We want to build a tabletop contact mask aligner for university and pilot-line clean rooms. They print one wafer at a time and can't justify a floor-standing machine. It takes 100 mm wafers to SEMI M1, and odd substrates up to 2 mm thick, under a 5 inch chrome mask (126.6 mm square, 2.3 mm thick). The operator compares two marks at once, 20 to 50 mm apart, and can look around at least 15 mm each way. The wafer must shift 4 mm each way in X and Y and turn 5° each way finely, plus 60° overall for odd pieces. Overlay should be 2 µm, by hand. They align at a gap of 20 to 50 µm, then print in soft contact, settable from nothing to 20 N, or hard contact of 40 N.

Their resists are qualified on mercury light: at least 12 mW/cm² at 405 nm, even to ±5% over the wafer, with the same dose as the lamp ages. The room has air and nitrogen at 0.5 MPa, vacuum at -0.08 MPa and one 100 V outlet, good for 1 kW. The bench space is 850 wide, 950 deep and 750 mm high. It may reach over the bench's front edge while working. Keep it under 200 kg. Opening the lamp compartment must put the lamp out, and losing air or power must stop the exposure.

We'll make 30 a year and need to build each for under 4 million yen, so no special tooling that 30 machines can't pay for. We're an ordinary instrument maker: sheet metal, turning, milling, grinding, lapping, printing in plastic, and an electronics bench. Outside we can get moulding, castings, forgings, extrusions, hardening, plating, painting, springs, catalogue optics and motion parts.

## Design

**What the brief asks of the machine**

- An overlay of 2 µm rules out play in anything between mask and wafer, and needs knobs that move the wafer by about 1 µm per degree or less.
- The worst push on the mask is hard contact, 40 N upward.
- 12 mW/cm² over a 110 mm field (95 cm²) is 1.1 W at 405 nm. I take a 500 W short-arc mercury lamp. A 1 kW lamp would use up the outlet by itself.
- The height of 750 mm and the mass of 200 kg shape the frame.

**Getting both light and microscope over one mask**

1. *Fold the beam.* The collimating lens has a focal length of 500 mm and lies about 300 mm above the bench. With the lamp straight above it, the source would sit at 800 mm, over the limit. So the lamp stands behind the stage, and a 45° mirror turns the beam down.
2. *Slide the optics, not the aligned pair.* Carrying mask and wafer back to a fixed beam would shake them after alignment. Instead the mirror and lens form a drawer with the microscope on its front. It moves 200 mm forward to print. The microscope first rises 30 mm.
3. *Search by moving mask and wafer together.* Moving the microscope would put two more slides high up on the drawer. Two scan slides, ±20 mm, lie under everything. The mask's uprights stand on the upper one, so scanning doesn't disturb the alignment.

**Moving a wafer by less than a micrometre**

4. *Crossed-roller guides carry the X and Y slides.* Dovetails cost less but need running clearance. The rollers are preloaded by set screws against a datum lip.
5. *Hand screws, not motors.* An M6 x 1 screw alone moves 2.8 µm per degree. An 8:1 ball reducer on the same axis gives 0.125 mm a turn, or 0.35 µm per degree. Travel is ±5 mm. Springs take out the backlash.
6. *Rotation in two steps.* A clamped ring gives ±35°. On it, a 0.5 mm pitch screw pushes an arm 58 mm from the axis, for ±7° at about 0.5° a turn, or 1.2 µm at the wafer's edge per degree of the knob.
7. *Height by a wedge.* A screw straight under the chuck would be out of reach. A 0.5 mm pitch screw drives a wedge of slope 0.32, giving 0.16 mm a turn; 16 ticks make each one 0.01 mm. Travel is 3 mm, read by a digital probe.

**Touching the mask gently and flat**

8. *Air sets the force.* Pressing with the dial would give no control of force. A 30 mm piston (707 mm²) lifts the chuck by up to 1 mm. Return spring and weight take about 59 N, so contact starts near 0.084 MPa. Nitrogen at 0.15 MPa gives 106 - 59 = 47 N. The gauges' divisions of 0.005 MPa are 3.5 N each.
9. *The wafer levels itself.* Three levelling screws would need setting for every wafer. The chuck sits on a lapped half ball of radius 21 mm, which air floats and vacuum locks. Its centre lies in a standard wafer's face, so tilting doesn't shift the wafer. A 2 mm substrate's face is 1.5 mm higher and moves 13 µm at 0.5°, so it is aligned after levelling.
10. *The mask needs clamps as well as vacuum.* Its suction groove has about 450 mm², which holds 36 N at -0.08 MPa. That is less than 47 N, so two acetal clamps help.
11. *The opening under the mask is 116 mm.* A wafer shifted 5 mm in both X and Y reaches 50 + 7.1 = 57.1 mm from centre, inside the 58 mm radius.
12. *The mask slides back 150 mm for loading.* Its bridge then ends 60 mm behind the axis, clear of the chuck's rim, which reaches 52.5 + 5 = 57.5 mm when shifted fully back.

**Even light, known dose, a cool lamp**

13. An ellipsoidal collector, cold mirror and fly's-eye condenser feed the collimator. Lenslets of pitch 2 and focal length 8 mm spread the light over 500 x 2/8 = 125 mm. The lens seat passes 122 mm.
14. Beyond the shutter, a quartz plate sends 1% of the light to a sensor and counter, so exposure can end by dose as well as time.
15. A fan moves 1 m³/min. For 500 W that is a rise of about 25 K.
16. Air opens the shutter; a spring shuts it with 9 N x 10.6 mm = 0.095 N m. The stop button, thermal cut-out, lamp-door switch and run relay lie in series with the lamp contactor's coil. The stop button is a latching red mushroom head on a yellow collar: a plain push button is harder to strike in haste, and springs back, so that anyone can start again at once. Its head is 29 mm wide. At the other buttons' pitch of 26 mm it would overlap the selector beside it (14.5 + 12 = 26.5 mm), so it stands 39.5 mm away, which leaves 13 mm for fingers.

**A frame under 200 kg**

17. A solid iron base, 650 x 770 x 45 mm, would weigh 162 kg and bring the machine to about 257 kg. With an 18 mm deck over ribs it weighs about 85 kg. A hollow iron column carries the lamp house.

**Making thirty a year**

- *Base and column:* grey iron cast on foam patterns, with 6 mm of stock, then milled. There is no permanent pattern to pay for.
- *Slides, brackets and optical mounts:* mostly milled from 6061 plate and bar. The alignment slides are continuously cast iron.
- *Covers, console and gauge box:* laser-cut and bent sheet with clinch nuts. The deep lamp cover and tunnel are each made in two parts to suit the brake.
- *Wedge:* hardened tool steel, ground. *Ram and quill:* nitrided and ground.
- *Half ball and socket:* turned stainless steel, lapped together. *Chuck:* 6061, lapped and hard anodised.
- *Bought:* guides, cylinders, reducers, valves, gauges, lamp, optics except the turned collector, binocular tube, probe, readout and power supplies.

**Assembly, from the iron up**

1. Feet, rods and hand rest on the base.
2. Column with lamp-house walls, then drawer guides and mirror head.
3. Shutter, tunnel, collector, lamp, cold mirror and covers.
4. Gauge box with its valve manifold.
5. Scan slides, alignment slides, height and rotation units, chuck, then the mask stage.
6. Light baffle, drawer front, microscope lift, focus slide and microscope.
7. Console and readout; then leak, earth and interlock tests.

**Check against the brief**

- *Wafer, mask, 2 mm substrate:* met; contact is possible up to 2.7 mm thick.
- *Marks 20 to 50 mm apart, search 15 mm:* met, 18 to 60 and ±20 mm.
- *X and Y 4 mm, fine turn 5°, coarse 60°:* met, ±5 mm, ±7° and 70°.
- *Overlay 2 µm:* to be tested.
- *Gap 20 to 50 µm:* two to five ticks; flatness and repeatability to be tested.
- *Contact 0 to 20 N and 40 N:* met by calculation, 47 N hard; seal friction to be tested.
- *12 mW/cm², ±5%, constant dose:* to be tested.
- *Supplies and 1 kW:* met, 800 W.
- *Bench space:* met, 840 x 839 x 641 mm with the head back and carrying rods on both sides (650 + 2 x 95 mm wide); the light guides' loops add about 30 mm of depth. With the head forward, the eyepieces reach about 370 mm in front of the wafer's axis and the loops about 430 mm, over the bench edge as allowed.
- *Mass:* met, 180 kg.
- *Lamp out on opening, exposure stopped on failure:* provided by the door switch and shutter spring; to be tested.
- *Clean room:* not shown; the lamp's fan blows into the room and the valves' silencers into the gauge box, which isn't sealed, so particles at the wafer have to be counted.
- *Cost:* not costed; parts and assembly hours have to be priced for 30 a year before release. Hand drives, catalogue guides, foam patterns and bent sheet serve it.

Weak spots I leave open:

- The gap where the drawer's front closes on the tunnel has no guard, and the cylinder can pull with 86 N. The head moves only while its button is held, which depends on controller firmware still to be written. Before release, closing must take a button for each hand, too far apart for one hand to press both, and wired so that it doesn't depend on the firmware. That need is missed, and the model still lacks this two-hand control. The button plate's outermost buttons are 170 mm apart, within one hand's span, so places farther apart have to be worked out, and a circuit to the valve's coil that a tied-down button can't defeat.
- Chuck and half ball lift off for cleaning, so they must be removed for transport.
- Nothing checks that the scan slides are back at centre before printing. At 20 mm off, the wafer's edge lies 50 + 20 = 70 mm from the beam's axis, and the lens seat passes only 61 mm. Each slide needs a centre switch that keeps the shutter shut; the model has none yet.
- The theta clamp's loosening stop needs a trial, and the drawer cylinder's mounting sizes need checking against its standard.

design.py (build123d, millimetres) builds the pieces and their assembly, and ends with product, the parts list, where each made piece names the folder of its shop programs. Its other words: bodies: what moves as one, the first standing still; joins: how the copies of a body hold; joints: a tree, each at 0 in the pose drawn; after: joints that move first; stops: copies that meet at the end of a range; couples: gears, screws, belts and cables; followers: pushed along until they touch; springs: their two ends; cables: drawn only; order: each copy with the way it comes from, and how far; show: about six seconds of the product at work; along: threaded on before the wire is fixed; bends: pressed aside as the other moves; edge: stands at a table's edge; seat: steadied by a rider; yearly: how many are made in a year; spec: the ratings, loads, sizes and flows of such a product; turn: leaves its place by turning; aside: pushed off its place meanwhile; drives: what moves each axis; tools: tool points with their payload; unit: two parts of one bought reducer or screw; harnesses: wires and cables with their ends, holds and runs, cut to length. Part 1 of 10:

FILE: design.py
"""Tabletop contact mask aligner for 100 mm wafers. The origin lies on the floor under the wafer's axis."""

import math
from functools import cache

from build123d import *


def both(size):
    return (-size, size)


def grid(us, vs):
    return [(u, v) for u in us for v in vs]


def row(count, pitch, middle=0):
    return [middle + pitch * (k - (count - 1) / 2) for k in range(count)]


def circle(count, radius, start=0):
    return [polar(radius, start + 360 * k / count) for k in range(count)]


# Metric screws: pitch, clearance hole, counterbore, heads and keys
PITCH = {2: 0.4, 3: 0.5, 4: 0.7, 5: 0.8, 6: 1, 8: 1.25, 10: 1.5, 12: 1.75}
CLEARANCE = {3: 3.4, 4: 4.5, 5: 5.5, 6: 6.6, 8: 9}
COUNTERBORE = {3: 6, 4: 8, 5: 9.5, 6: 11, 8: 14}
CAP_HEAD = {2: 3.8, 3: 5.5, 4: 7, 5: 8.5, 6: 10, 8: 13}
CAP_KEY = {2: 1.5, 3: 2.5, 4: 3, 5: 4, 6: 5, 8: 6}
BUTTON_KEY = {3: 2, 4: 2.5, 5: 3}
FINE_PITCH, PANEL_NUT_H = 0.5, 2.5
SHEET, THICK_SHEET = 1.5, 2
PLAY, GRIP = 0.04, 0.03  # a running fit comes off the shaft, a press fit goes onto it
DOWEL_GRIP = 0.02  # an undersize dowel reamer
BOND_GAP = 0.02  # pins and feed nuts in grey iron, which a press fit would crack, are set in retaining compound
CLINCH_HOLE, LARGE_CLINCH_HOLE, GROMMET_HOLE, TIE_MOUNT_H = 4.2, 5.4, 20, 3.5

# Base
FOOT_H, BASE_T = 35, 45  # feet
DECK = FOOT_H + BASE_T
BASE_X, BASE_Y = (-510, 140), (-140, 630)
BASE_SKIN, BASE_RIM, BASE_RIB, BASE_BAYS = 18, 16, 12, 4
BASE_CORNER, CAST_FILLET, CAST_STOCK = 3, 5, 6
FEET = grid((-450, 80), (-40, 570))
ROD_D, ROD_L = 18, 95
CARRYING_RODS = grid((-90, 590), (-22,))
SILL_X, SILL_DEPTH, SILL_FRONT = (-510, 95), 43, (-42, -10)
SILL_SCREWS = grid(row(3, 225, -175), (-35,))
STRIP_T = 3
NAME_PLATE, NAME_PLATE_AT = (64, 38, 0.5), (-370, -102)

# Crossed-roller guides, size 3: a pair is 18 wide and 8 high
ROLLER_H, ROLLER_HALF, ROLLER_HOLE, ROLLER_PITCH, ROLLER_SINK = 8, 9, 5.5, 25, 3.1
LONG_ROLLER, SHORT_ROLLER = 125, 100
SLIDE_T, SLIDE_GAP, RAIL_RELIEF = 13, 1, 0.5
SLIDE_SEAT = SLIDE_GAP + SLIDE_T - RAIL_RELIEF
LIP_W, LIP_H, PRELOAD_GAP, PRELOAD_L = 4.5, 7, 0.3, 4

# Scan stage
SCAN = 20
SCAN_BASE, SCAN_BASE_T = (115, 105), 8
SCAN_BASE_SCREWS = grid(both(95), both(88))
SADDLE, TABLE = (110, 106), (110, 100)
SADDLE_Z = DECK + SCAN_BASE_T + SLIDE_GAP
TABLE_Z = SADDLE_Z + SLIDE_T + SLIDE_GAP
TABLE_TOP = TABLE_Z + SLIDE_T
SCAN_X_TRACK, SCAN_Y_TRACK = 55, 96
CLAMP_ROD_Y, CLAMP_ROD_H, CLAMP_ROD_D = -119, 12, 6
CARRIER_X, CARRIER_HALF, CARRIER_FACE, X_CLAMP_THREAD = 70, 37, -15, 8
CARRIER_SCREWS = grid(both(15), (6,))
ROD_POST_W = 14
ROD_POST_X = CARRIER_X - CARRIER_HALF - SCAN - ROD_POST_W / 2
ROD_POST_SCREWS = grid((0,), both(7.5))
BALL_D, X_BALL_Y, Y_BALL_Y = 16, -172, -165
ECCENTRIC_AT, ECCENTRIC_D, ECCENTRIC_HALF, ECCENTRIC_THROW, LINING = (-78, -73.5, 7), 13, 4, 0.8, (14, 48, 2)
CLAMP_ROD_L, ROD_STUD = 2 * (CARRIER_HALF + SCAN), 7
SCAN_DOG_Y, SCAN_STOP_L = 55, 18
SCAN_STOPS = row(2, 2 * (SCAN + SCAN_STOP_L), SCAN_DOG_Y)
SCAN_STOP_SCREWS = both(4.5)
SCAN_DOG_SCREWS = grid(SCAN_STOP_SCREWS, (10.2,))
TABLE_CLIP_AT, DECK_CLIPS = (-62, 92), [(-108, 285), (-175, 385)]
HOSE_BLOCK_AT, HOSE_BLOCK_H, BARB_L = (82, 91), 14, 9
HOSE_BLOCK_SCREWS, HOSE_PORTS = grid(both(18), (0,)), grid(row(3, 9.5), (0,))

# Alignment slides
ALIGN = 5
SLIDE_HALF, ALIGN_TRACK, PAD_H = 54, 40, 6
CROSS_Z = TABLE_TOP + PAD_H + SLIDE_GAP
TOP_SLIDE_Z = CROSS_Z + SLIDE_T + SLIDE_GAP
X_FEED_Z, Y_FEED_Z = CROSS_Z + SLIDE_T / 2, TOP_SLIDE_Z + SLIDE_T / 2
CROSS_FRONT, TOP_SLIDE_FRONT = -80, -70
X_FEED_FACE, Y_FEED_FACE = 136, -94
FEED_D, FEED_NUT_D, FEED_NUT_L, FINE_RATIO = 6, 9, 12, 8
JOURNAL_D, FEED_BUSH_D, FEED_COLLAR, BUSH_FLANGE, BUSH_L, SLEEVE_SET = 7, 10, 3, 1.5, 10, 5
FEED_BRACKET_SCREWS = grid(both(36), (X_FEED_Z - Y_FEED_Z,))
REDUCER_D, REDUCER_T, REDUCER_SCREWS = 38, 12, grid(both(14), (0,))
LOBED_D, FINE_D = 54, 22
LOBED_SET, FINE_SET = 17, 31
FEED_SPRING_L, FEED_SPRING_OFF = 28, 20
X_STOP_PIN, Y_STOP_PIN, STOP_PIN_D, STOP_PIN_IN = (0, -15), (0, 15), 5, 6

# Lift column
HOUSING_Z, HOUSING_H, HOUSING_D, HOUSING_FLAT = TOP_SLIDE_Z + SLIDE_T, 21, 96, 44
HOUSING_SCREWS, GREASE_PORT = circle(4, 42, 40), (47.5, 15.5)  # radius, height
WEDGE_Z, WEDGE_D, WEDGE_ANGLE = HOUSING_Z + 10.5, 14, -30
KEY_D, KEY_L, KEY_THREAD = 4, 30, 9
WEDGE_SLOPE, WEDGE_ENDS, WEDGE_HEEL, WEDGE_KEY, WEDGE_KEY_SEAT = 0.32, (-18, 26), -10, 11, KEY_L + 5.3
Z_TRAVEL, AIR_LIFT = 3, 1
WEDGE_TRAVEL = Z_TRAVEL / WEDGE_SLOPE
WEDGE_SPRING, WEDGE_KEYWAY, KEYWAY_DEPTH = (-49, -13), (WEDGE_KEY - 0.3, WEDGE_KEY + 9.7), 2
BUSH_THREAD, Z_BUSH, Z_DIAL, Z_DIAL_SET = 16, (30, 100), (90, 120, 150), 135
Z_TICKS, TICK_D, TICK_L = circle(16, 16.75), 1, 4.8
THRUST_BALL_D, THRUST_BALL_Z, TIP_BALL_D = 5, WEDGE_Z + 4, 3
RAMP = THRUST_BALL_Z - WEDGE_Z - THRUST_BALL_D / 2 * math.hypot(1, WEDGE_SLOPE)
FRAME_Z, FRAME_FLANGE, FRAME_H, NECK_D = HOUSING_Z + HOUSING_H, 8, 24, 56
BEARING_BORE, BEARING_D, BEARING_W = 25, 37, 7  # 6805
BEARING_SEATS, BEARING_SHOULDER = (3, FRAME_H - BEARING_W - 2), 34
BEARING_PRELOAD = 0.08  # the inner spacer is this much shorter than the outer, which takes up the pair's axial play
THETA_COARSE, THETA_FINE, THETA_PIN_R = 35, 7, 32.5
RING_Z, RING_H, RING_D, RING_FRONT = FRAME_Z + FRAME_FLANGE, 16.8, 76, -52
THETA_Y, THETA_Z, THETA_CLAMP_H = -58, RING_Z + 23, 8
POST_X, POST_W, POST_FRONT = 16.5, 9, -66
ARM_D, PLUNGER_L, BARREL_L = 8, 24, 32
PLUNGER_SPRING_L = POST_X + POST_W / 2 + BARREL_L - 2 - ARM_D / 2 - PLUNGER_L
THETA_PUSH, THETA_BUSH_IN = -THETA_Y * math.tan(math.radians(THETA_FINE)), 6.5
THETA_CLIP = POST_X + POST_W / 2 - THETA_BUSH_IN - ARM_D / 2 - round(THETA_PUSH + 0.05, 1)
TOMMY_Y, TOMMY_SEAT, TOMMY_ANGLE, TOMMY_SWING = -72, 5, 25, 183
SLEEVE_Z, SLEEVE_H, SLEEVE_FLAT, SLEEVE_FLOOR = FRAME_Z + FRAME_H + 1, 27, 36, 19
RAM_D, RAM_KEY_Z, RAM_KEY_SEAT = 8, SLEEVE_Z + 14, KEY_L + 2.5
QUILL_D, QUILL_L, BALL_BUSH_D, BALL_BUSH_L, BALL_BUSH_TOP = 12, 50, 18, 30, SLEEVE_Z + 7
PISTON_D, PISTON_T = 30, 6
RAM_GROOVE_R, LIP_SEAL_H, HARD_CORNER = 12.5, 2.5, 0.5  # inside corners of hardened pieces are rounded
SOCKET_Z, SOCKET_H, SOCKET_D, SOCKET_FLAT = SLEEVE_Z + 23, 20, 66, 32
QUILL_SLOT, QUILL_SLOT_W, QUILL_SLOT_DEPTH = (RAM_KEY_Z - SOCKET_Z - Z_TRAVEL - AIR_LIFT, RAM_KEY_Z - SOCKET_Z), KEY_D + 1, 3.5
FLANGE_D, FLANGE_T, FLANGE_IN, FLANGE_SCREWS = 56, 3, 1, circle(4, 22, 45)
PISTON_Z, RETURN_SPRING_L, SPRING_POCKET_D = SOCKET_Z + FLANGE_IN + AIR_LIFT, 3, 26
FLOAT_GROOVE = (10.5, 2, 13.5)  # radius, width, floor
SOCKET_PORTS = {"lift": (122, 10.5), "wafer": (60, 10.5), "float": (38, 15)}  # angle, height
PROBE_Y, PROBE_ARM_H, PROBE_SCREWS = 54, 14, grid(both(7.5), (8,))
PROBE_L, FORK_Y, FORK_H, LEAF_T, LEAF_PRESS, LEAF_SCREWS = 70, 6, 27, 0.5, 0.2, (17.5, 23.5)
LEAF_X, LEAF_GIVE, FORK_PIN_D, SOCKET_PIN_H = LEAF_PRESS - ARM_D / 2, 0.3, 5, 12
HALF_BALL_R, LEVEL_TILT, LEVEL_PIN, CHUCK_KEY = 21, 0.5, (-22, 0), (22, 0)
BALL_FLANGE_T = 4.75  # it meets the socket at that tilt, with the wafer's edge 0.44 up, well within the air lift's drop
WAFER_D, WAFER_T, WAFER_FLAT = 100, 0.525, 32.5  # SEMI M1
CHUCK_Z, CHUCK_T = SOCKET_Z + SOCKET_H + 5, 8.5
CHUCK_TOP = CHUCK_Z + CHUCK_T
SPIGOT_D, SPIGOT_H, CHUCK_RINGS, CHUCK_GROOVE = 20, 5, (14, 28, 42), (1, 0.3)
LEVEL_Z = CHUCK_TOP + 0.5
WAFER_FLAT_Y = -math.sqrt(WAFER_D**2 - WAFER_FLAT**2) / 2
CHUCK_D, CHUCK_RIM, CHUCK_LIP, TWEEZER_NOTCH = 105, 3, (-42, 20), (-40, 45, 12)  # the notch's angle, inner radius and width
WAFER_PIN_D, WAFER_PIN_L, WAFER_PIN_H = 1.5, 4, 0.35  # lower than the wafer
WAFER_PINS = [*grid(both(13), (WAFER_FLAT_Y - WAFER_PIN_D / 2,)), polar((WAFER_D + WAFER_PIN_D) / 2, 225)]  # two at its flat and one at its edge

# Miniature profile rails, size 15
MINI_H, MINI_RAIL_H, MINI_RAIL_HALF, MINI_PITCH, MINI_SINK, MINI_BLOCK_L = 16, 10, 7.5, 40, 4.5, 42
MINI_BLOCK_SCREWS = grid(both(12.5), both(10))

# Mask stage
MASK_STROKE = 150
UPRIGHT_X, UPRIGHT_T, UPRIGHT_SCREWS = 74, 24, (35, 65)
FEED_SHOULDER = UPRIGHT_X + UPRIGHT_T / 2 - X_FEED_FACE
BEAM_X, BEAM_W, BEAM_Y, BEAM_Z, BEAM_H = 98, 24, (-70, 190), 215, 32
BEAM_SCREWS = grid((-30, 15, 60), (7,))
BEAM_LIP, BEAM_LIP_Z, RAIL_SHOULDER = 3, 28, 2.5  # datums on the upright's top and under the rail
MASK_RAIL_X, MASK_RAIL_Y, MASK_RAIL_Z, MASK_RAIL_L = BEAM_X + BEAM_W / 2, 56, BEAM_Z + 22, 250
MASK_BLOCKS = (-43, 5)
STOP_PLATE_T, STOP_PLATE_SCREWS = 6, grid((0,), (7, 24))
OVERTRAVEL = 0.8  # of the lift past contact; a 2 mm substrate comes to contact 0.7 above the dial's lower end
MASK_Z, MASK_SIDE, MASK_T, MASK_NEST, MASK_OPENING = LEVEL_Z + Z_TRAVEL + AIR_LIFT - OVERTRAVEL, 126.6, 2.3, 127.4, 116  # SEMI P1, 5 inch
LEDGE_T = 2
BRIDGE_Z, BRIDGE_T, BRIDGE_HALF = MASK_Z - LEDGE_T, 8, 90
CHEEK_T, CHEEK_H, CHEEK_Y = 12, 35, (-65, BRIDGE_HALF)
CHEEK_X = MASK_RAIL_X + MINI_H + CHEEK_T / 2
BRIDGE_SCREWS, RAIL_COVER_SCREWS = (-43, 25, 75), grid((-19, 44), (-12,))
BUFFER_Z, BUFFER_H = MASK_RAIL_Z + 1, 4
HOLDER_HALF, HOLDER_WINDOW, HOLDER_STEP = 78, 70, 3
HOLDER_PINS = [(-45, 74), (45, 74), (-66, -74)]
MASK_CLAMP_X, MASK_CLAMP_T, MASK_CLAMP_RELIEF, MASK_CLAMP_SCREWS = 74, 3, 0.3, both(20)
MASK_CLAMP_HALF, MASK_CLAMP_SLIDE, FINGER_NOTCH = 30, 4, (-56, -34)
MASK_PORT, BRIDGE_PORT, MASK_GROOVE = (0, 67), (-70, 84), (60.75, 1.5, 0.8)  # the groove's radius, width and depth
MASK_GROOVE_END = -55
BARB_ELBOW_H = 4.5
RODLESS_X, RODLESS_Z, RODLESS_SLIDER, RODLESS_END = -99, BEAM_Z - 15, 38, 12
RODLESS_HALF = (MASK_STROKE + RODLESS_SLIDER) / 2
RODLESS_Y = MASK_BLOCKS[1] + MASK_STROKE / 2
RODLESS_SCREWS = grid(both(7.5), both(RODLESS_HALF + RODLESS_END / 2))
LINK_SCREWS, SLIDER_SCREWS = both(20), grid(both(10), (0,))

# Column
COLUMN_TOP, COLUMN_HALF, COLUMN_Y, COLUMN_WALL, COLUMN_FLANGE = 271, 85, (335, 605), 9, 15
COLUMN_H = COLUMN_TOP - DECK
COLUMN_FOOT_HALF, COLUMN_FOOT_Y, COLUMN_NOSE = 133, (325, 628), 268
COLUMN_BOLTS = grid(both(120), row(3, 100, 512))
COLUMN_DOWELS, COLUMN_DOWEL_D, COLUMN_DOWEL_IN = grid((-110,), (350, 562)), 6, 10
GRILLE_H, GRILLE_T, GRILLE_SCREWS = 100, 3, grid(both(58), both(52))

# Lamp house; heights count from the column's top
HOUSE_HALF, HOUSE_Y, HOUSE_H, WALL_T = 112, (350, 625), 296, 10
HOUSE_TOP, WALL_HALF = COLUMN_TOP + HOUSE_H, HOUSE_HALF - SHEET
WALLS_Y = (HOUSE_Y[0] + WALL_T / 2, HOUSE_Y[1] - WALL_T / 2)
FRONT_WALL_SCREWS, REAR_WALL_SCREWS = row(3, 22), row(3, 70)
COVER_SCREW_HEIGHTS = (55, 165, 275)
SEAM = 16  # a deep cover is bent in two parts, which meet this far from its left side
LAMP_Y, ARC_H, BEAM_AXIS_H = 525, 49, 199
SHELF_H, SHELF_T, SHELF_SCREWS = 83, 8, row(3, 70)
COLLECTOR_FOCUS, COLLECTOR_THROW, COLLECTOR_SPAN, COLLECTOR_WALL = 24, 400, (-17, 45), 4.5
CHIMNEY_D, CHIMNEY_BORE, CHIMNEY_L, CHIMNEY_SPIGOT = 64, 60, 58, 8
COLLECTOR_SCREWS = circle(4, 81, 45)
STIRRUP_DROP, INSULATOR_H, ANODE_FLOOR, ANODE_FLAT, SOCKET_STUD = 102, 28, 32, 15, 14
PLUG_D, PLUG_L, PLUG_HEAD, CONTACT_BUSH_D, CONTACT_BUSH_L, FUNNEL_D, FUNNEL_H = 8, 28, 10, 9.5, 15, 28, 6
PLUG_EDGE, SOCKET_MOUTH, SOCKET_SLOPE = 0.8, -11.5, math.tan(math.radians(20))  # the bore ends in a drill's cone
SOCKET_BORE_END = SOCKET_SLOPE * ((CONTACT_BUSH_D - PLUG_D) / 2 + PLUG_EDGE) - PLUG_L
LAMP_ADJUSTERS, LAMP_SPRING_L, ADJUSTER_PLAY = [(-30, 32), (30, 32), (0, -32)], 17, 0.2  # from the grille's middle
LOUVRE_T, LOUVRE_SPRING = 0.2, 0.2  # the plug presses the contact bush's louvres aside by so much
ADJUSTER_L, KEEPER_H, STOP_SLEEVE_L = 35, 5, 10
ADJUSTER_TRAVEL = LAMP_SPRING_L - ADJUSTER_PLAY - KEEPER_H - STOP_SLEEVE_L  # each way, between a sleeve and a nut: the bulb cannot reach the collector
LAMP_L, LAMP_ANODE_D, LAMP_CATHODE_D, LAMP_PIN_D, LAMP_PIN_L = 170, 20, 16, 5, 6
COLD_MIRROR_HALF, COLD_MIRROR_SPAN, COLD_MIRROR_T = 62, (-55, 95), 3
MIRROR_CLIP_GAP, MIRROR_FRAME_SCREWS = 3.6, grid(both(40), (106,))
MIRROR_CLIPS = grid(both(COLD_MIRROR_HALF + MIRROR_CLIP_GAP), (-30, 70)) + grid((0,), (COLD_MIRROR_SPAN[0] - MIRROR_CLIP_GAP, COLD_MIRROR_SPAN[1] + MIRROR_CLIP_GAP))
SINK_H, SINK_T, SINK_SCREWS = 255, 33, grid(both(30), (4,))
SHUTTER_X, APERTURE_D, CONDENSER_D, SHUTTER_HOSE_Y = -60, 44, 50, 333
ACTUATOR_SCREWS, BLADE_SCREWS, CONDENSER_SCREWS = grid((0,), both(13.5)), grid((0,), both(6.5)), circle(3, 30, 90)
SHUTTER_CRANK, SHUTTER_SPRING_SPAN, SHUTTER_SWITCH_R = (15, -45), 55, 26  # the crank's radius and angle
SPRING_POST_NECK, SPRING_POST_GROOVE, SHUTTER_SPRING_WIRE = 2.6, (5.5, 8.5), 0.8
SHUTTER_SPRING_L = SHUTTER_SPRING_SPAN + SPRING_POST_NECK + SHUTTER_SPRING_WIRE
CONCAVE_EDGE, CONCAVE_MIDDLE, CONCAVE_R, CONCAVE_CLIPS = 7, 2, 59, circle(3, CONDENSER_D / 2 + MIRROR_CLIP_GAP, 90)
FAN_Y, FAN_T, FAN_SCREWS = 530, 25, grid(both(35.75), both(35.75))  # 80 mm fan
HOOD_HALF, HOOD_POST, HOOD_POSTS = (110, 56), 20, grid(both(85), (0,))
COWL_HALF, COWL_POST, COWL_POSTS = 53, 45, grid(both(44.5), (0,))
IGNITER_BOX_AT, IGNITER_BOX_HALF, IGNITER_POST = (441, 186), (110, 92), 45
IGNITER_POSTS, IGNITER_SCREWS = grid(both(90), both(65)), grid(both(55), (0,))
DOOR_Y, DOOR_H, DOOR_LAP = (452, 601), (107, 277), 12
HINGE_X, HINGE_Y, HINGE_H = HOUSE_HALF + 4, 604, 192
HINGE_SCREWS, DOOR_LEAF, FIXED_LEAF = both(45), -12, 7
LATCH_AT, LAMP_PLUG_AT = (478, 161), (572, 17)
COVER_STUD_AT, DOOR_STUD_AT, ROOF_STUD_AT, SIDE_STUD_AT, IGNITER_STUD_AT = (540, 101), (578, 232), (-76, 595), (595, 258), (80, 28)
DOOR_SWITCH_AT, CUTOUT_AT, SENSOR_SCREWS = (100, 500), (-70, 440), grid((0,), both(12))
SENSOR_AT, HOUSE_EARTH_AT, HOUSE_GLAND_AT = (52, BEAM_AXIS_H), (92, 545), (395, 53)
SENSOR_NOSE_D, PICK_OFF_TURN, PICK_OFF_PLATE = 12, 20, (70, 3, 78)
PICK_OFF_H, PICK_OFF_ARM_H, PICK_OFF_SLOT, PICK_OFF_SCREWS = BEAM_AXIS_H - 50, 14, 8, grid(both(9), (7,))
PICK_OFF_REACH = SENSOR_AT[0] / math.tan(math.radians(2 * PICK_OFF_TURN))
LEAD_HOLE, LOOM_HOLE, IGNITER_HOLE, FAN_HOLE = (-88, 475), (-62, 395), (-75, 30), (-58, -28)
LOOM_D, SMALL_LOOM_D = 6, 4
WALL_CLIPS, SHELF_CLIPS = [(-90, 140, 180), (-90, 240, 180), (25, 120, 90), (-50, 286, 90)], [(80, 608, 90), (-60, 608, 90), (-88, 535, 180)]  # place and turn
SHELF_TOP_CLIP_AT, ROOF_CLIP_AT, SIDE_CLIP_AT = (88, 435), (-76, 440), (515, 66)

# Illuminator
LIGHT_Y, LIGHT_HALF, LIGHT_DEPTH, LIGHT_H, LIGHT_BASE_T = 388, 34, 37, 74, 10
WING_W, LIGHT_AXIS_H, LIGHT_SLOTS = 29, 33, 7
LIGHT_BASE_SCREWS, WING_SCREWS, HALOGEN_SCREWS = grid(both(15), both(24)), grid(both(18), (5,)), grid((0,), both(11))
PORT_L, GUIDE_PORT_L, FERRULE_D, FERRULE_L, GUIDE_D = 13, 24, 7, 10, 8

# Mirror head
HEAD_STROKE = 200
HEAD_RAIL_X, HEAD_RAIL_Y, HEAD_RAIL_L, HEAD_GUIDE_H, HEAD_BLOCKS = 84, 437, 350, 24, (298, 383)
HEAD_BLOCK_SCREWS, HEAD_RAIL_SCREWS = grid(both(19), both(15)), row(6, 60, -15)
HEAD_Z, HEAD_FLOOR_T, HEAD_HALF, HEAD_Y = COLUMN_TOP + HEAD_GUIDE_H, 12, 103, (125, 345)
HEAD_SIDE_X, HEAD_SIDE_T, HEAD_SIDE_H, HEAD_SIDE_SCREWS = 96, 14, 234, (160, 205, 250, 325)
HEAD_FRONT_T, HEAD_FRONT_HALF, HEAD_FRONT_H, HEAD_BOLTS = 15, 107, 261, row(3, 107, 129)
HEAD_FACE = HEAD_Y[0] - HEAD_FRONT_T
ROOF_SCREWS = (165, 325)
TURNING_MIRROR, MIRROR_PLATE_T, MIRROR_PLATE_SCREWS = (130, 150, 6), 10, both(50)
MIRROR_LAND, TURNING_CLIPS = TURNING_MIRROR[2] - COLD_MIRROR_T, grid(both(TURNING_MIRROR[0] / 2 + 4.5), row(3, 60))
COLLIMATOR_D, COLLIMATOR_EDGE, LENS_RING_T, LENS_RING_SCREWS = 130, 4, 3, circle(4, 70, 45)
HEAD_CYLINDER_X, HEAD_CYLINDER_H, COLUMN_HOSE_H = -42, 12, 85
COLUMN_TUBE_HOLE = (HEAD_CYLINDER_X, HOUSE_Y[0] + WALL_T + 7 - LAMP_Y)
CYLINDER_L, CYLINDER_NOSE, CYLINDER_EYE, ROD_OUT, ROD_THREAD = HEAD_STROKE + 56, 17, HEAD_STROKE + 60, 38, 16  # ISO 6432, bore 16, from the nose's shoulder
CYLINDER_ROD_L = HEAD_STROKE + 39 + ROD_OUT
LUG_Y, LUG_T, LUG_SCREWS = 331, 8, grid(both(20), (0,))
COLLAR_NECK, COLLAR_FLOAT, COLLAR_FACE = 8.5, 0.75, LUG_T / 2 + 2
DOG_Y, DOG_L, DOG_H, DOG_SCREWS = 602, 16, 20, grid(both(6), (0,))
FORWARD_STOP_H, STOPPER_L = 48, 46
HEAD_REEDS = (-HEAD_STROKE - 24, -24)
TUNNEL_HALF, TUNNEL_H, TUNNEL_SCREWS = 106.5, 257, grid(both(97), (45, 140, 235))
ROOF_LIP, TUNNEL_LIP = 8.5, 7  # they overlap, and trap the light over the head when it is forward
BAFFLE_H, BAFFLE_SCREWS, LUG_H = 2.5, grid(row(3, 80), (-7.5,)), 18
CLIP_H = GUIDE_D / 2 + 1
THROTTLE_HEIGHTS, THROTTLE_REACH, THROTTLE_HALF, THROTTLE_TILT = (105, 65), 33, 15, 25

# Microscope
SCOPE_LIFT, FOCUS = 30, (-3, 10)
LIFT_RAIL_X, LIFT_RAIL_Z, LIFT_RAIL_L, LIFT_BLOCKS = 50, 430, 190, (380, 460)
LIFT_CYLINDER_Y, LIFT_CYLINDER_Z, LIFT_CYLINDER_H, LIFT_CYLINDER_SCREWS = 89.5, 375, 52.5, [(-14, -14), (14, 14)]
LIFT_SEAT_SCREWS, LIFT_LUG_Z, LIFT_LUG_T, LIFT_LUG_SCREWS = grid(both(6), (-10,)), 433, 12, grid(both(14), (6,))
LIFT_PORTS, ELBOW_DROP, ELBOW_REACH = [(15, -7), (-15, 4)], 39, 16
SHIELD_X, SHIELD_Z, SHIELD_L, SHIELD_SCREWS = 75, 382, 168, grid((0,), both(70))
LIFT_FRAME_HALF, LIFT_FRAME_Y, LIFT_FRAME_Z, LIFT_WEB = 75, (28, HEAD_FACE - MINI_H), (345, 536), (56, 68)
GUIDE_PLATE_Y, GUIDE_PLATE_HALF, FOCUS_Z, FOCUS_TRACK = 50, 50, 430, 22
GUIDE_PLATE_SCREWS = grid(both(42), (-72, 82))
PINION_Y, PINION_Z, GEAR_MODULE, PINION_TEETH, FOCUS_SHAFT_D = 61.5, 495, 0.5, 20, 6
RACK_SPAN, RACK_GAPS, RACK_SCREWS, BACKLASH = (-43, 7), range(-9, 5), (-37, -23), 0.04
PINION_HALF, PINION_HUB, PINION_PIN, FOCUS_BUSH_D = 4.5, 11, 8, 9
FOCUS_KNOB_X, FOCUS_KNOB_SET = LIFT_FRAME_HALF + 0.5, 14
DEPTH_STOP_Y, KNOB_SEAT_D, DEPTH_BLOCK_Z, DEPTH_BLOCK_H, DEPTH_BLOCK_SCREWS = 31, 6.08, 513, 12, grid(both(8), (6,))
CARRIAGE_TOP = DEPTH_BLOCK_Z - FOCUS[1]
DRAG_Z = CARRIAGE_TOP - 6
CARRIAGE_FOOT, GUIDE_PLATE_FOOT, BALANCE_POCKET = -62, -82, 70
BALANCE_Z, BALANCE_L = FOCUS_Z + GUIDE_PLATE_FOOT + DEPTH_BLOCK_H, CARRIAGE_FOOT + BALANCE_POCKET - GUIDE_PLATE_FOOT - DEPTH_BLOCK_H
DEPTH_BLOCKS = (DEPTH_BLOCK_Z, FOCUS_Z + GUIDE_PLATE_FOOT)
SCOPE_Z, SCOPE_H, SCOPE_HALF, SCOPE_Y, SCOPE_COVER_T = 298, 182, 83, (-47, 22), 3
SCOPE_ROOM_HALF, SCOPE_ROOM_BACK = 72, 14
SCOPE_SCREWS, SCOPE_COVER_SCREWS = grid(both(26), (107, 157)), grid(both(77.5), (68, 173))
OBJECTIVE_X, OBJECTIVE_RANGE, OBJECTIVE_THREAD = 21, (9, 30), 15
CARRIER_H, CARRIER_FRONT, PORT_H = (7, 52), -40, 33
SCOPE_RODS, SPACING_SCREW, SPACING_THREAD = [(-30, 15), (-30, 46)], (-12, 45), -40
ROD_SET_SCREWS = [(SCOPE_ROOM_HALF + 5.5, z) for _, z in SCOPE_RODS]
FILTER_AT, FILTER_PIN_REACH, FILTER_SWING = (-61, 80), 21, 95
FILTER_PINS = [tuple((Pos(*FILTER_AT) * Rot(0, 0, angle) * Pos(FILTER_PIN_REACH, side)).position)[:2] for angle, side in ((0, -3), (FILTER_SWING, 3))]
TUBE_SET_H, OBJECTIVE_WASHER = 177.5, 0.6

# Each side prism sends its objective's parallel beam outward, so that the spacing doesn't change the focus. An arm lens on a Porro prism brings it back,
# to an image on the knife edge. The relay lens makes both half fields parallel again for the tube lens: 75/18 x 180/75 = 10 times, upright.
SIDE_PRISM, PRISM_W, PORRO_X, ARM_LENS_T = 8, 12, 56, 4
ARM_H = CARRIER_H[1] + SIDE_PRISM / 2
KNIFE_EDGE_H = ARM_H + PRISM_W + 2
PRISM_POSTS = [(0, KNIFE_EDGE_H - 1.5), *grid(both(PORRO_X + 5), (ARM_H + PRISM_W / 2,))]
RELAY_D, RELAY_H, RELAY_FRONT, RELAY_SCREWS = 18, KNIFE_EDGE_H + 72, -11, grid(both(13.5), (3,))  # clear of the filter's swing
EYE_TILT, EYE_AT, EYE_HALF = 20, (-130, 505), 29.5
EYE_SCREWS = grid(both(EYE_HALF), (3,))

# Gauge box
GAUGE_BOX_X, GAUGE_BOX_Y, GAUGE_BOX_HALF, GAUGE_BOX_DEPTH, GAUGE_BOX_H = -179, 266, 45, 80, 469
GAUGE_HEIGHTS = row(4, 103, 261.5)
GAUGE_SWEEP, LOW_GAUGE_DIVISIONS = 270, 40  # nitrogen and contact air read to 0.2 MPa: a division is 3.5 N on the mask, from 0 N at 0.084 MPa
GAUGES, REGULATORS = grid((-21,), GAUGE_HEIGHTS), grid((24,), GAUGE_HEIGHTS[1:])
TOGGLES = [(x, h - 36) for x, h in GAUGES]
GAUGE_PANEL_SCREWS, GAUGE_BOX_SCREWS = grid(both(27), (16, 458)), grid(both(32), (25, 50))
PORT_PITCH, PUSH_IN_L, GAUGE_STEM, GAUGE_FITTING_HALF = 10, 5, (-34, -22), 7
AIR_FILTER_AT, AIR_FILTER_SCREWS, INLETS = (-12, 245), grid(both(20), (0,)), grid(row(2, 24, -18), (345,))
GAUGE_GROMMET_AT, HOSE_CLIP_AT, BRANCH_CLIP_AT = (-26, 44), (38, 222), (59, 22)
SHUTTER_GROMMET_AT, CASE_TIE_AT = (63, COLUMN_H + BEAM_AXIS_H), (68, COLUMN_H - COLUMN_FLANGE / 2)

# Valve manifold: x runs up along its stations, and y across its rows of ports
MANIFOLD_AT, MANIFOLD_HALF, MANIFOLD_T, MANIFOLD_SCREWS = (48, 100), (62, 24), 24, grid(both(42), both(20))
STATION_PITCH, ROW_PITCH, VALVE_BORE, PORT_THREAD = 10.5, 5, 2.2, 4
GALLERY_H, LINK_H, WAFER_LINK_H, SHUTTER_PORT_H = 14, 20, 7, 5
VALVE_BODY_H, VALVE_H, VALVE_PINS, COIL_PITCH, VALVE_PIN_HOLE, VALVE_OHMS = 8, 19.5, both(2.5), 20, 1.35, 1440
VALVE_BOARD_X, VALVE_BOARD_POST, VALVE_BOARD_SCREWS, BOARD_T = (-69, 62), 20, grid(both(57), both(20)), 1.6

# The rows of each valve's ports, from the bottom station up. A 3/2 valve has supply, outlet and exhaust; a 5/3 valve has its supply in the middle.
# The float valve feeds the lock valve's exhaust through a link, and the nitrogen valve that of the wafer valve.
FIVE_PORTS = (-2, -1, 0, 1, 2)
VALVES = {"float": (-3, -2, -1), "lock": (0, -1, -2), "contact": (-3, -2, -1), "wafer": (0, 1, 2), "mask": (0, -1, -2), "nitrogen": (3, 2, 1),
          "head": FIVE_PORTS, "mask slide": FIVE_PORTS, "microscope": FIVE_PORTS, "shutter": (0, -1, -2)}
STATIONS = dict(zip(VALVES, row(len(VALVES), STATION_PITCH)))

# A slide's valve is a 5/3 with a coil for each way. With both off it shuts all ports, and the slide stays where it is.
COILS = {name: 2 if name in ("head", "mask slide", "microscope") else 1 for name in VALVES}

# Galleries: the end that they are drilled from, row, height, thread and last station
GALLERIES = {
    "contact air": (-1, -3, GALLERY_H, 5, "contact"),
    "vacuum": (-1, 0, GALLERY_H, 5, "mask"),
    "nitrogen": (-1, 3, GALLERY_H, 5, "nitrogen"),
    "ball link": (-1, -2, LINK_H, 3, "lock"),
    "wafer link": (-1, 2, WAFER_LINK_H, 3, "nitrogen"),
    "drive air": (1, 0, GALLERY_H, 5, "head"),
    "front exhaust": (1, -2, GALLERY_H, 5, "head"),
    "rear exhaust": (1, 2, GALLERY_H, 5, "head"),
    "shutter open": (1, -1, SHUTTER_PORT_H, 5, "shutter"),
}

# Hard contact: a cross bore takes the wafer link to the contact valve's exhaust too, and a jet sits in the wafer valve's. With those two valves off, nitrogen
# at 0.15 MPa raises the lift's force to 47 N, and the 1.5 l/min that pass the jet spread it over the wafer's back, on a film of 0.03. Station and row:
LIFT_LINK, NITROGEN_JET = ("contact", -1), ("wafer", 2)

# Outlets through the manifold's foot: station and row. The other through holes are vents.
OUTLETS = {"ball": ("lock", -1), "contact lift": ("contact", -2), "wafer": ("wafer", 1), "mask": ("mask", -1), "head back": ("head", 1), "head forward": ("head", -1),
           "mask back": ("mask slide", -1), "mask forward": ("mask slide", 1), "scope down": ("microscope", 1), "scope up": ("microscope", -1)}

# Chokes hold head and mask slide to 100 mm/s, and the contact lift to 2. The ball's passes 1 l/min at most, so that the ball rides on a film of 0.03 at any contact pressure.
FITTINGS = {
    "Manifold barb": ["contact air", "vacuum", "nitrogen", "drive air", "shutter open", "wafer", "mask", "scope down", "scope up"],
    "Head choke": ["head back", "head forward"],
    "Mask choke": ["mask back", "mask forward"],
    "Ball choke": ["ball"],
    "Lift choke": ["contact lift"],
    "Silencer": ["front exhaust", "rear exhaust"],
    "Link plug": ["ball link", "wafer link", "lift link"],
}

# Console; places on its face count across from the middle and up the slope
CONSOLE_X, CONSOLE_Y, CONSOLE_HALF, CONSOLE_DEPTH, CONSOLE_LIP, CONSOLE_RUN, CONSOLE_SLOPE = -372, 35, 130, 565, 18, 150, 45
CONSOLE_H = CONSOLE_LIP + CONSOLE_RUN
CONSOLE_SCREW_X = 122
FACE_SCREWS, TOP_SCREWS, BACK_SCREWS, LIP_SCREW_H = (40, 172), (380, 540), (30, 140), 8
WRIST_STRAP_AT = (28, 9)  # a screw in the right side earths the operator's wrist strap
CONSOLE_FEET = grid(both(109), (60, 300, 520))
COUNTER_AT, TIMER_AT, DIMMER_AT = (-63, 156), (25, 156), (86, 154)
BUTTON_PLATE_AT, BUTTON_PLATE_HALF, BUTTON_PLATE_SCREWS = (0, 57), (111, 48), grid(both(84), both(43))
BUTTON_COLUMNS, BUTTON_ROWS = [-84.75, *row(6, 26, 19.75)], both(19)  # the first column stands apart, for the stop button's wide head
READOUT_AT, READOUT_HALF, READOUT_DEPTH, READOUT_Z = (3, 170), 108, 180, (7, 94)
CHASSIS_Y, CHASSIS_HALF, CHASSIS_H, CHASSIS_SCREWS = 345, (100, 185), 18, grid(both(80), both(195))
LAMP_SUPPLY_AT, LAMP_SUPPLY_HALF, LAMP_SUPPLY_SCREWS = (35, 75), (60, 90), grid(both(45), both(96))
SMALL_SUPPLIES, SMALL_SUPPLY_HALF, SMALL_SUPPLY_SCREWS = [(-78, -105), (-36, -105)], (18, 62), grid((0,), both(68))
BOARD_AT, BOARD_HALF, BOARD_POST, BOARD_SCREWS = (42, -105), (52, 70), 10, grid(both(47), both(65))
INLET_AT, BREAKER_AT, BACK_STUDS, TOP_STUD_AT = (-70, 135), (-20, 135), [(-100, 112), (100, 130)], (100, 535)
CABLE_D, GLAND_THREAD, CONSOLE_GLANDS = 8, 16, [(337, 42), (380, 138), (470, 138), (510, 138)]
LAMP_SUPPLY_H, SMALL_SUPPLY_H, TERMINAL_PITCH, TERMINAL_H, HEADER_H, LUG_L, TAB_L = 98, 82, 9.5, 6, 7, 5, 9
EARTH_AT, RING_T, READOUT_INLET = (-442, 590), 0.8, (-40, 30)
PROBE_SOCKET, PROBE_CABLE_D, LIMIT_TERMINALS_AT, LIMIT_HOLE = (80, 30), 3.5, (10, 40), (13, 385)

# Mains distribution on a top-hat rail, EN 60715 35 x 7.5; places count along it from its middle
TOP_HAT_AT, TOP_HAT_HALF, TOP_HAT_H, TOP_HAT_L, TOP_HAT_SCREWS = (-64, 70), 17.5, 7.5, 136, grid((0,), both(60))
BLOCK_W, BLOCK_H, BLOCK_SIDE, CLAMP_PITCH, CONTACTOR_W, CONTACTOR_H, END_STOP_W, JUMPER_X = 10, 52, 20, 8, 45, 62, 8, 4
BLOCKS = row(4, BLOCK_W, -CONTACTOR_W / 2)
CONTACTOR_Y, END_STOPS = len(BLOCKS) * BLOCK_W / 2, both((len(BLOCKS) * BLOCK_W + CONTACTOR_W + END_STOP_W) / 2)

# The nets on the controller's sockets, from pin 1. Switches give +24 V; lamps and valves are switched to ground.
STEPS = {"lower": range(1, 11, 2), "upper": range(2, 11, 2)}
SOCKETS = {
    "J1": ["+24V_IN", "GND"],
    "J2": ["STOP_LAMP", *[f"LAMP{k}" for k in STEPS["lower"]], "STOP", "MODE1", *[f"STEP{k}" for k in STEPS["lower"]], "+24V"],
    "J3": ["START_LAMP", *[f"LAMP{k}" for k in STEPS["upper"]], "START", "MODE2", *[f"STEP{k}" for k in STEPS["upper"]], "+24V"],
    "J4": ["+24V", "GND", "TIMER_RUN", "TIMER_DONE", "+24V", "GND", "COUNT_RUN", "COUNT_DONE", "+24V", "CHUCK_LOW"],
    "J5": [*[f"VALVE{k}" for k in range(sum(COILS.values()))], "+24V_RUN"],
    "J6": ["+24V", "MASK_BACK", "MASK_FORWARD", "+24V", "SCOPE_DOWN", "SCOPE_UP"],
    "J7": ["+24V", "HEAD_BACK", "HEAD_FORWARD", "+24V", "GND", "FAN_STALL", "STOP", "GUARDS", "+24V_RUN", "CONTACTOR", "+24V", "GND", "SHUTTER_SHUT"],
}

ADD, CUT = Mode.ADD, Mode.SUBTRACT
ORIGIN = [Location()]
TURNS = {"+X": (0, 90, 0), "-X": (0, -90, 0), "+Y": (-90, 0, 0), "-Y": (90, 0, 0), "+Z": (0, 0, 0), "-Z": (180, 0, 0)}
FROM_BASE = (Align.CENTER, Align.CENTER, Align.MIN)


# Features. Each works on the part that is being built.


def on(side, level, spots=((0, 0),)):
    """Places on a face that looks to that side, their z pointing out; a spot gives the other two coordinates."""
    k = "XYZ".index(side[1])
    return [Location((*spot[:k], level, *spot[k:]), TURNS[side]) for spot in spots]


def at(side, level, u=0, v=0):
    return on(side, level, [(u, v)])[0]


def sides(half, spots):
    return on("+X", half, spots) + on("-X", -half, spots)


def shifted(spots, du=0, dv=0):
    return [(u + du, v + dv) for u, v in spots]


def within(frames, places):
    return [frame * place for frame in frames for place in places]


def radial(angle, radius, height):
    return Rot(0, 0, angle) * at("+X", radius, 0, height)


def prism(axis, span, corners, mode=ADD, place=Location()):
    """Extrudes an outline along an axis; a corner's third number is its radius."""
    with BuildSketch(mode=Mode.PRIVATE) as outline:
        Polygon(*[corner[:2] for corner in corners], align=None)
        for u, v, radius in [corner for corner in corners if len(corner) == 3 and corner[2]]:
            fillet(outline.vertices().sort_by_distance((u, v, 0))[0], radius)
    plane = {"X": Plane.YZ.offset(min(span)), "Y": Plane.XZ.offset(-max(span)), "Z": Plane.XY.offset(min(span))}[axis]
    plane = Plane(place * plane.location)
    extrude(plane * outline.sketch, abs(span[1] - span[0]), dir=plane.z_dir, mode=mode)


def block(xs, ys, zs, mode=ADD, r=0, along="Z", places=ORIGIN):
    """A block or pocket between limits, its edges along one axis rounded."""
    spans = (xs, ys, zs)
    box = Solid.make_box(*[abs(b - a) for a, b in spans], Plane(origin=[min(span) for span in spans]))
    if r:
        box = box.fillet(r, box.edges().filter_by(getattr(Axis, along)))
    add([place * box for place in places], mode=mode)


def boss(places, d, z0, z1, mode=ADD):
    with Locations(*[place * Pos(0, 0, z0) for place in places]):
        Cylinder(d / 2, z1 - z0, align=FROM_BASE, mode=mode)


def bore(d, z0, z1):
    boss(ORIGIN, d, z0, z1, CUT)


def drill(places, d, depth):
    boss(places, d, -depth, 0, CUT)


def tap(places, d, depth, pitch=None):
    """Blind tapped holes: the core is drilled three pitches past the thread."""
    pitch = pitch or PITCH[d]
    drill(places, d, depth)
    drill(places, d - pitch, depth + 3 * pitch)


def dowel_hole(places, d, depth):
    """Reamed under size, and deeper than the pin goes."""
    drill(places, d - DOWEL_GRIP, depth + 1)


def ring_groove(inner, outer, z0, z1):
    spun([(inner, z0), (outer, z0), (outer, z1), (inner, z1)], CUT)


def clear(places, d, depth, sink=0):
    """Clearance holes for screws, counterbored by sink."""
    drill(places, CLEARANCE[d], depth)
    if sink:
        drill(places, COUNTERBORE[d], sink)


def countersink(places, d, depth, sink=0):
    """Clearance holes for ISO 10642 heads, which lie under the face by sink."""
    clear(places, d, depth)
    with Locations(*[place * Pos(0, 0, -0.62 * d - sink) for place in places]):
        Cone(d / 2, 1.12 * d + sink, 0.62 * d + sink, align=FROM_BASE, mode=CUT)


def slot(places, travel, width, depth, turn=0):
    with BuildSketch(mode=Mode.PRIVATE) as outline:
        SlotCenterToCenter(travel, width, rotation=turn)
    cutter = Solid.extrude(outline.face(), (0, 0, -depth))
    add([place * cutter for place in places], mode=CUT)


def hexagon(flats, z0, z1, mode=ADD):
    prism("Z", (z0, z1), circle(6, flats / math.sqrt(3)), mode)


def spun(profile, mode=ADD):
    """Revolves an outline of (radius, z) about z."""
    with BuildSketch(Plane.XZ, mode=Mode.PRIVATE) as outline:
        Polygon(*profile, align=None)
    revolve(outline.sketch, Axis.Z, mode=mode)


def turned(start, *steps, edge=0.3):
    """A stepped shaft along z: each step is a diameter and the z where it ends. Outer corners are chamfered."""
    radii, profile, z = [0, *[d / 2 for d, _ in steps], 0], [(0, start)], start
    for before, radius, after, (_, end) in zip(radii, radii[1:], radii[2:], steps):
        profile += [(radius - edge, z), (radius, z + edge)] if radius - before > 1.5 * edge > 0 else [(radius, z)]
        profile += [(radius, end - edge), (radius - edge, end)] if radius - after > 1.5 * edge > 0 else [(radius, end)]
        z = end
    spun([*profile, (0, z)])


def stud(d, shoulder, pitch=None):
    """Steps of a thread that runs up to a shoulder and ends in a relief."""
    pitch = pitch or PITCH[d]
    return (d, shoulder - 2 * pitch), (round(d - 1.5 * pitch, 1), shoulder)


def fold(axis, span, path, t=SHEET, place=Location()):
    """Bent sheet: the metal lies left of the path, and each bend has an inside radius of one thickness."""
    ways = [(Vector(b) - Vector(a)).normalized() for a, b in zip(path, path[1:])]
    near, far = [], []
    for point, a, b in zip(path, [ways[0], *ways], [*ways, ways[-1]]):
        turn = a.cross(b).Z
        radii = (0, 0) if abs(turn) < 1e-9 else (2 * t, t) if turn > 0 else (t, 2 * t)
        other = Vector(point) + Vector(-a.Y - b.Y, a.X + b.X) * (t / (1 + a.dot(b)))
        near.append((*point, radii[0]))
        far.append((other.X, other.Y, radii[1]))
    prism(axis, span, near + far[::-1], place=place)


def tray(half, height):
    """A lid folded down on four sides, its rim on z = 0."""
    (x, y), corner = half, 2 * SHEET
    fold("Y", both(y - corner), [(x, 0), (x, height), (-x, height), (-x, 0)])
    fold("X", both(x - corner), [(y, 0), (y, height), (-y, height), (-y, 0)])


def roller_places(track, z, along):
    """The two crossed-roller pairs of a slide: fixed rails outside, moving rails inside."""
    return [Rot(0, 0, turn + 90 * (along == "X")) * Pos(-track, 0, z) for turn in (0, 180)]

def roller_holes(length, moving, z):
    return on("+Z", z, grid((ROLLER_HOLE if moving else -ROLLER_HOLE,), row(length // ROLLER_PITCH, ROLLER_PITCH)))


def preload_places(places, length, reach=PRELOAD_L):
    """Set screws push the second fixed rail in, one at each of its screws."""
    return within(places[1:], on("-X", -ROLLER_HALF - reach, grid(row(length // ROLLER_PITCH, ROLLER_PITCH), (ROLLER_H / 2,))))


def roller_seats(places, length, reach, depth):
    """In the plate under a guide: a datum lip, a preload lip, threads for the fixed rails and relief under the moving ones."""
    for place, gap in zip(places, (0, PRELOAD_GAP)):
        block((-ROLLER_HALF - LIP_W, -ROLLER_HALF - gap), both(length / 2), (0, LIP_H), places=[place])
    drill(preload_places(places, length, LIP_W), 3, LIP_W)
    block((-0.5, ROLLER_HALF + 1), both(reach), (-RAIL_RELIEF, 0), CUT, r=4.5, places=places)
    tap(within(places, roller_holes(length, False, 0)), 3, depth)


def roller_channels(places, reach):
    """In the plate over a guide: a shoulder for the moving rails, and relief over the fixed ones and their lips."""
    outer = -ROLLER_HALF - LIP_W - 5
    block((outer, ROLLER_HALF), both(reach), (0, ROLLER_H), CUT, r=4.5, places=places)
    block((outer, 0.5), both(reach), (0, ROLLER_H + RAIL_RELIEF), CUT, r=4.5, places=places)


def slide_underside(track, along, length, reach):
    places = roller_places(track, -SLIDE_GAP, along)
    roller_channels(places, reach)
    countersink(within(places, roller_holes(length, True, SLIDE_GAP + SLIDE_T)), 4, SLIDE_T, RAIL_RELIEF)


def port(places):
    """Push-in ports for 4 mm tube."""
    boss(places, 8, -2, PUSH_IN_L)


def pair(place):
    return within([place], on("+Z", 0, grid(both(PORT_PITCH / 2), (0,))))


def port_pair(places):
    port([one for place in places for one in pair(place)])


def pins(place, count, pitch, z=0):
    return within([place], on("+Z", z, grid(row(count, pitch), (0,))))


def tabs(places, width, length):
    """Solder lugs or blades for push-on terminals."""
    block(both(0.4), both(width / 2), (-1, length), places=places)


def terminal_strip(place, count):
    """M4 screws between barriers; the forks leave toward +y."""
    block(both(count * TERMINAL_PITCH / 2), both(6), (0, TERMINAL_H), places=[place])
    block(both(0.5), both(6), (0, TERMINAL_H + 4), places=pins(place, count + 1, TERMINAL_PITCH))
    boss(pins(place, count, TERMINAL_PITCH, TERMINAL_H), 4, 0, 2)
    boss(pins(place, count, TERMINAL_PITCH, TERMINAL_H), 7, 2, 4)


def header(place, count):
    """A JST XH socket."""
    block(both(1.25 * count + 2), both(3.7), (0, HEADER_H), places=[place])
    block(both(1.25 * count + 1.3), both(3), (1.5, HEADER_H), CUT, places=[place])


def cage_clamps(place, count):
    """Screw terminals for ferrules."""
    block(both(2.5 * count + 1), both(4), (0, HEADER_H), places=[place])
    drill(pins(place, count, 5, HEADER_H), 3, 5)


def mini_holes(length, middle=0):
    return row((length - 20) // MINI_PITCH + 1, MINI_PITCH, middle)


# Standard parts


@cache
def cap_screw(d, length):
    with BuildPart() as part:
        turned(-length, (d, 0), (CAP_HEAD[d], d))
        hexagon(CAP_KEY[d], 0.45 * d, d, CUT)
    return part.part


@cache
def button_screw(d, length):
    with BuildPart() as part:
        with BuildSketch(Plane.XZ):
            with BuildLine():
                Polyline((0.4 * d, 0.55 * d), (0, 0.55 * d), (0, -length), (d / 2, -length), (d / 2, 0), (0.95 * d, 0), (0.95 * d, 0.08 * d))
                RadiusArc((0.95 * d, 0.08 * d), (0.4 * d, 0.55 * d), -1.1 * d)
            make_face()
        revolve(axis=Axis.Z)
        hexagon(BUTTON_KEY[d], 0.2 * d, d, CUT)
    return part.part


@cache
def flat_screw(d, length):
    with BuildPart() as part:
        spun([(0, -length), (d / 2, -length), (d / 2, -0.62 * d), (1.12 * d, 0), (0, 0)])
        hexagon(BUTTON_KEY[d], -0.44 * d, 0, CUT)
    return part.part


@cache
def set_screw(d, length):
    with BuildPart() as part:
        turned(-length, (d, 0))
        hexagon(d / 2, -d / 2, 0, CUT)
    return part.part


@cache
def thumb_screw(d, length):
    with BuildPart() as part:
        turned(-length, (d, 0), (2.5 * d, 5))
    return part.part


@cache
def thin_nut(d):
    with BuildPart() as part:
        hexagon({5: 8, 6: 10}[d], 0, d / 2)
        bore(d, 0, d / 2)
    return part.part


@cache
def panel_nut(d, flats):
    with BuildPart() as part:
        hexagon(flats, 0, PANEL_NUT_H)
        bore(d, 0, PANEL_NUT_H)
    return part.part


@cache
def dowel(d, length, edge=0.3):
    with BuildPart() as part:
        turned(0, (d, length), edge=edge)
    return part.part


@cache
def ring(outside, inside, length):
    with BuildPart() as part:
        boss(ORIGIN, outside, 0, length)
        bore(inside, 0, length)
    return part.part


@cache
def e_clip(groove):
    outside, thickness, mouth = {3.2: (7.3, 0.6, 2.7), 4: (9.3, 0.7, 3.34)}[groove]
    with BuildPart() as part:
        add(ring(outside, groove, thickness))
        block(both(mouth / 2), (0, outside), (0, thickness), CUT)
    return part.part


@cache
def ball(d):
    with BuildPart() as part:
        Sphere(d / 2)
    return part.part


@cache
def o_ring(inside, cord):
    with BuildPart() as part:
        Torus((inside + cord) / 2, cord / 2)
    return part.part


@cache
def pillar(length):
    with BuildPart() as part:
        hexagon(5.5, 0, length)
        boss(ORIGIN, 3, -5, 0)
        bore(3, length - 7, length)
    return part.part


@cache
def lens(d, rim, crown):
    """Plano-convex, with a flat land round the crown."""
    with BuildPart() as part:
        land = 0.47 * d
        with BuildSketch(Plane.XZ):
            with BuildLine():
                Polyline((0, rim + crown), (0, 0), (d / 2, 0), (d / 2, rim), (land, rim))
                RadiusArc((land, rim), (0, rim + crown), -(land**2 + crown**2) / (2 * crown))
            make_face()
        revolve(axis=Axis.Z)
    return part.part


@cache
def pane(width, length, thickness):
    with BuildPart() as part:
        Box(width, length, thickness, align=FROM_BASE)
    return part.part


@cache
def barb(d, orifice=1.5):
    with BuildPart() as part:
        turned(-3, (d, 0), (2.5, BARB_L), edge=0.2)
        hexagon(d + 2, 0, 3)
        bore(orifice, -3, BARB_L)
    return part.part


@cache
def barb_elbow():
    """The tube leaves toward +x."""
    with BuildPart() as part:
        outlet = at("+X", 0, 0, BARB_ELBOW_H)
        boss(ORIGIN, 3, -3, 0)
        block(both(2.5), both(2.5), (0, 7))
        boss([outlet], 2.5, 0, BARB_L)
        bore(1.5, -3, BARB_ELBOW_H + 1)
        boss([outlet], 1.4, 0, BARB_L, CUT)
    return part.part


@cache
def cable_clip(d):
    """P-clip, held by a screw at the origin; the cable runs along y."""
    with BuildPart() as part:
        eye = at("+Y", 4, 4 + d, 1 + d / 2)
        block((-4, 4 + d), both(4), (0, 1.5))
        boss([eye], d + 1.9, -8, 0)
        drill([eye], d, 8)
        clear(on("+Z", 1.5), 3, 1.5)
    return part.part


@cache
def nut(d):
    with BuildPart() as part:
        hexagon({3: 5.5, 4: 7}[d], 0, 0.8 * d)
        bore(d, 0, 0.8 * d)
    return part.part


@cache
def clinch_nut(d):
    shank, body, height = {3: (CLINCH_HOLE, 6.3, 1.5), 4: (LARGE_CLINCH_HOLE, 7.9, 2)}[d]
    with BuildPart() as part:
        turned(-0.9, (shank, 0), (body, height), edge=0)
        bore(d, -0.9, height)
    return part.part
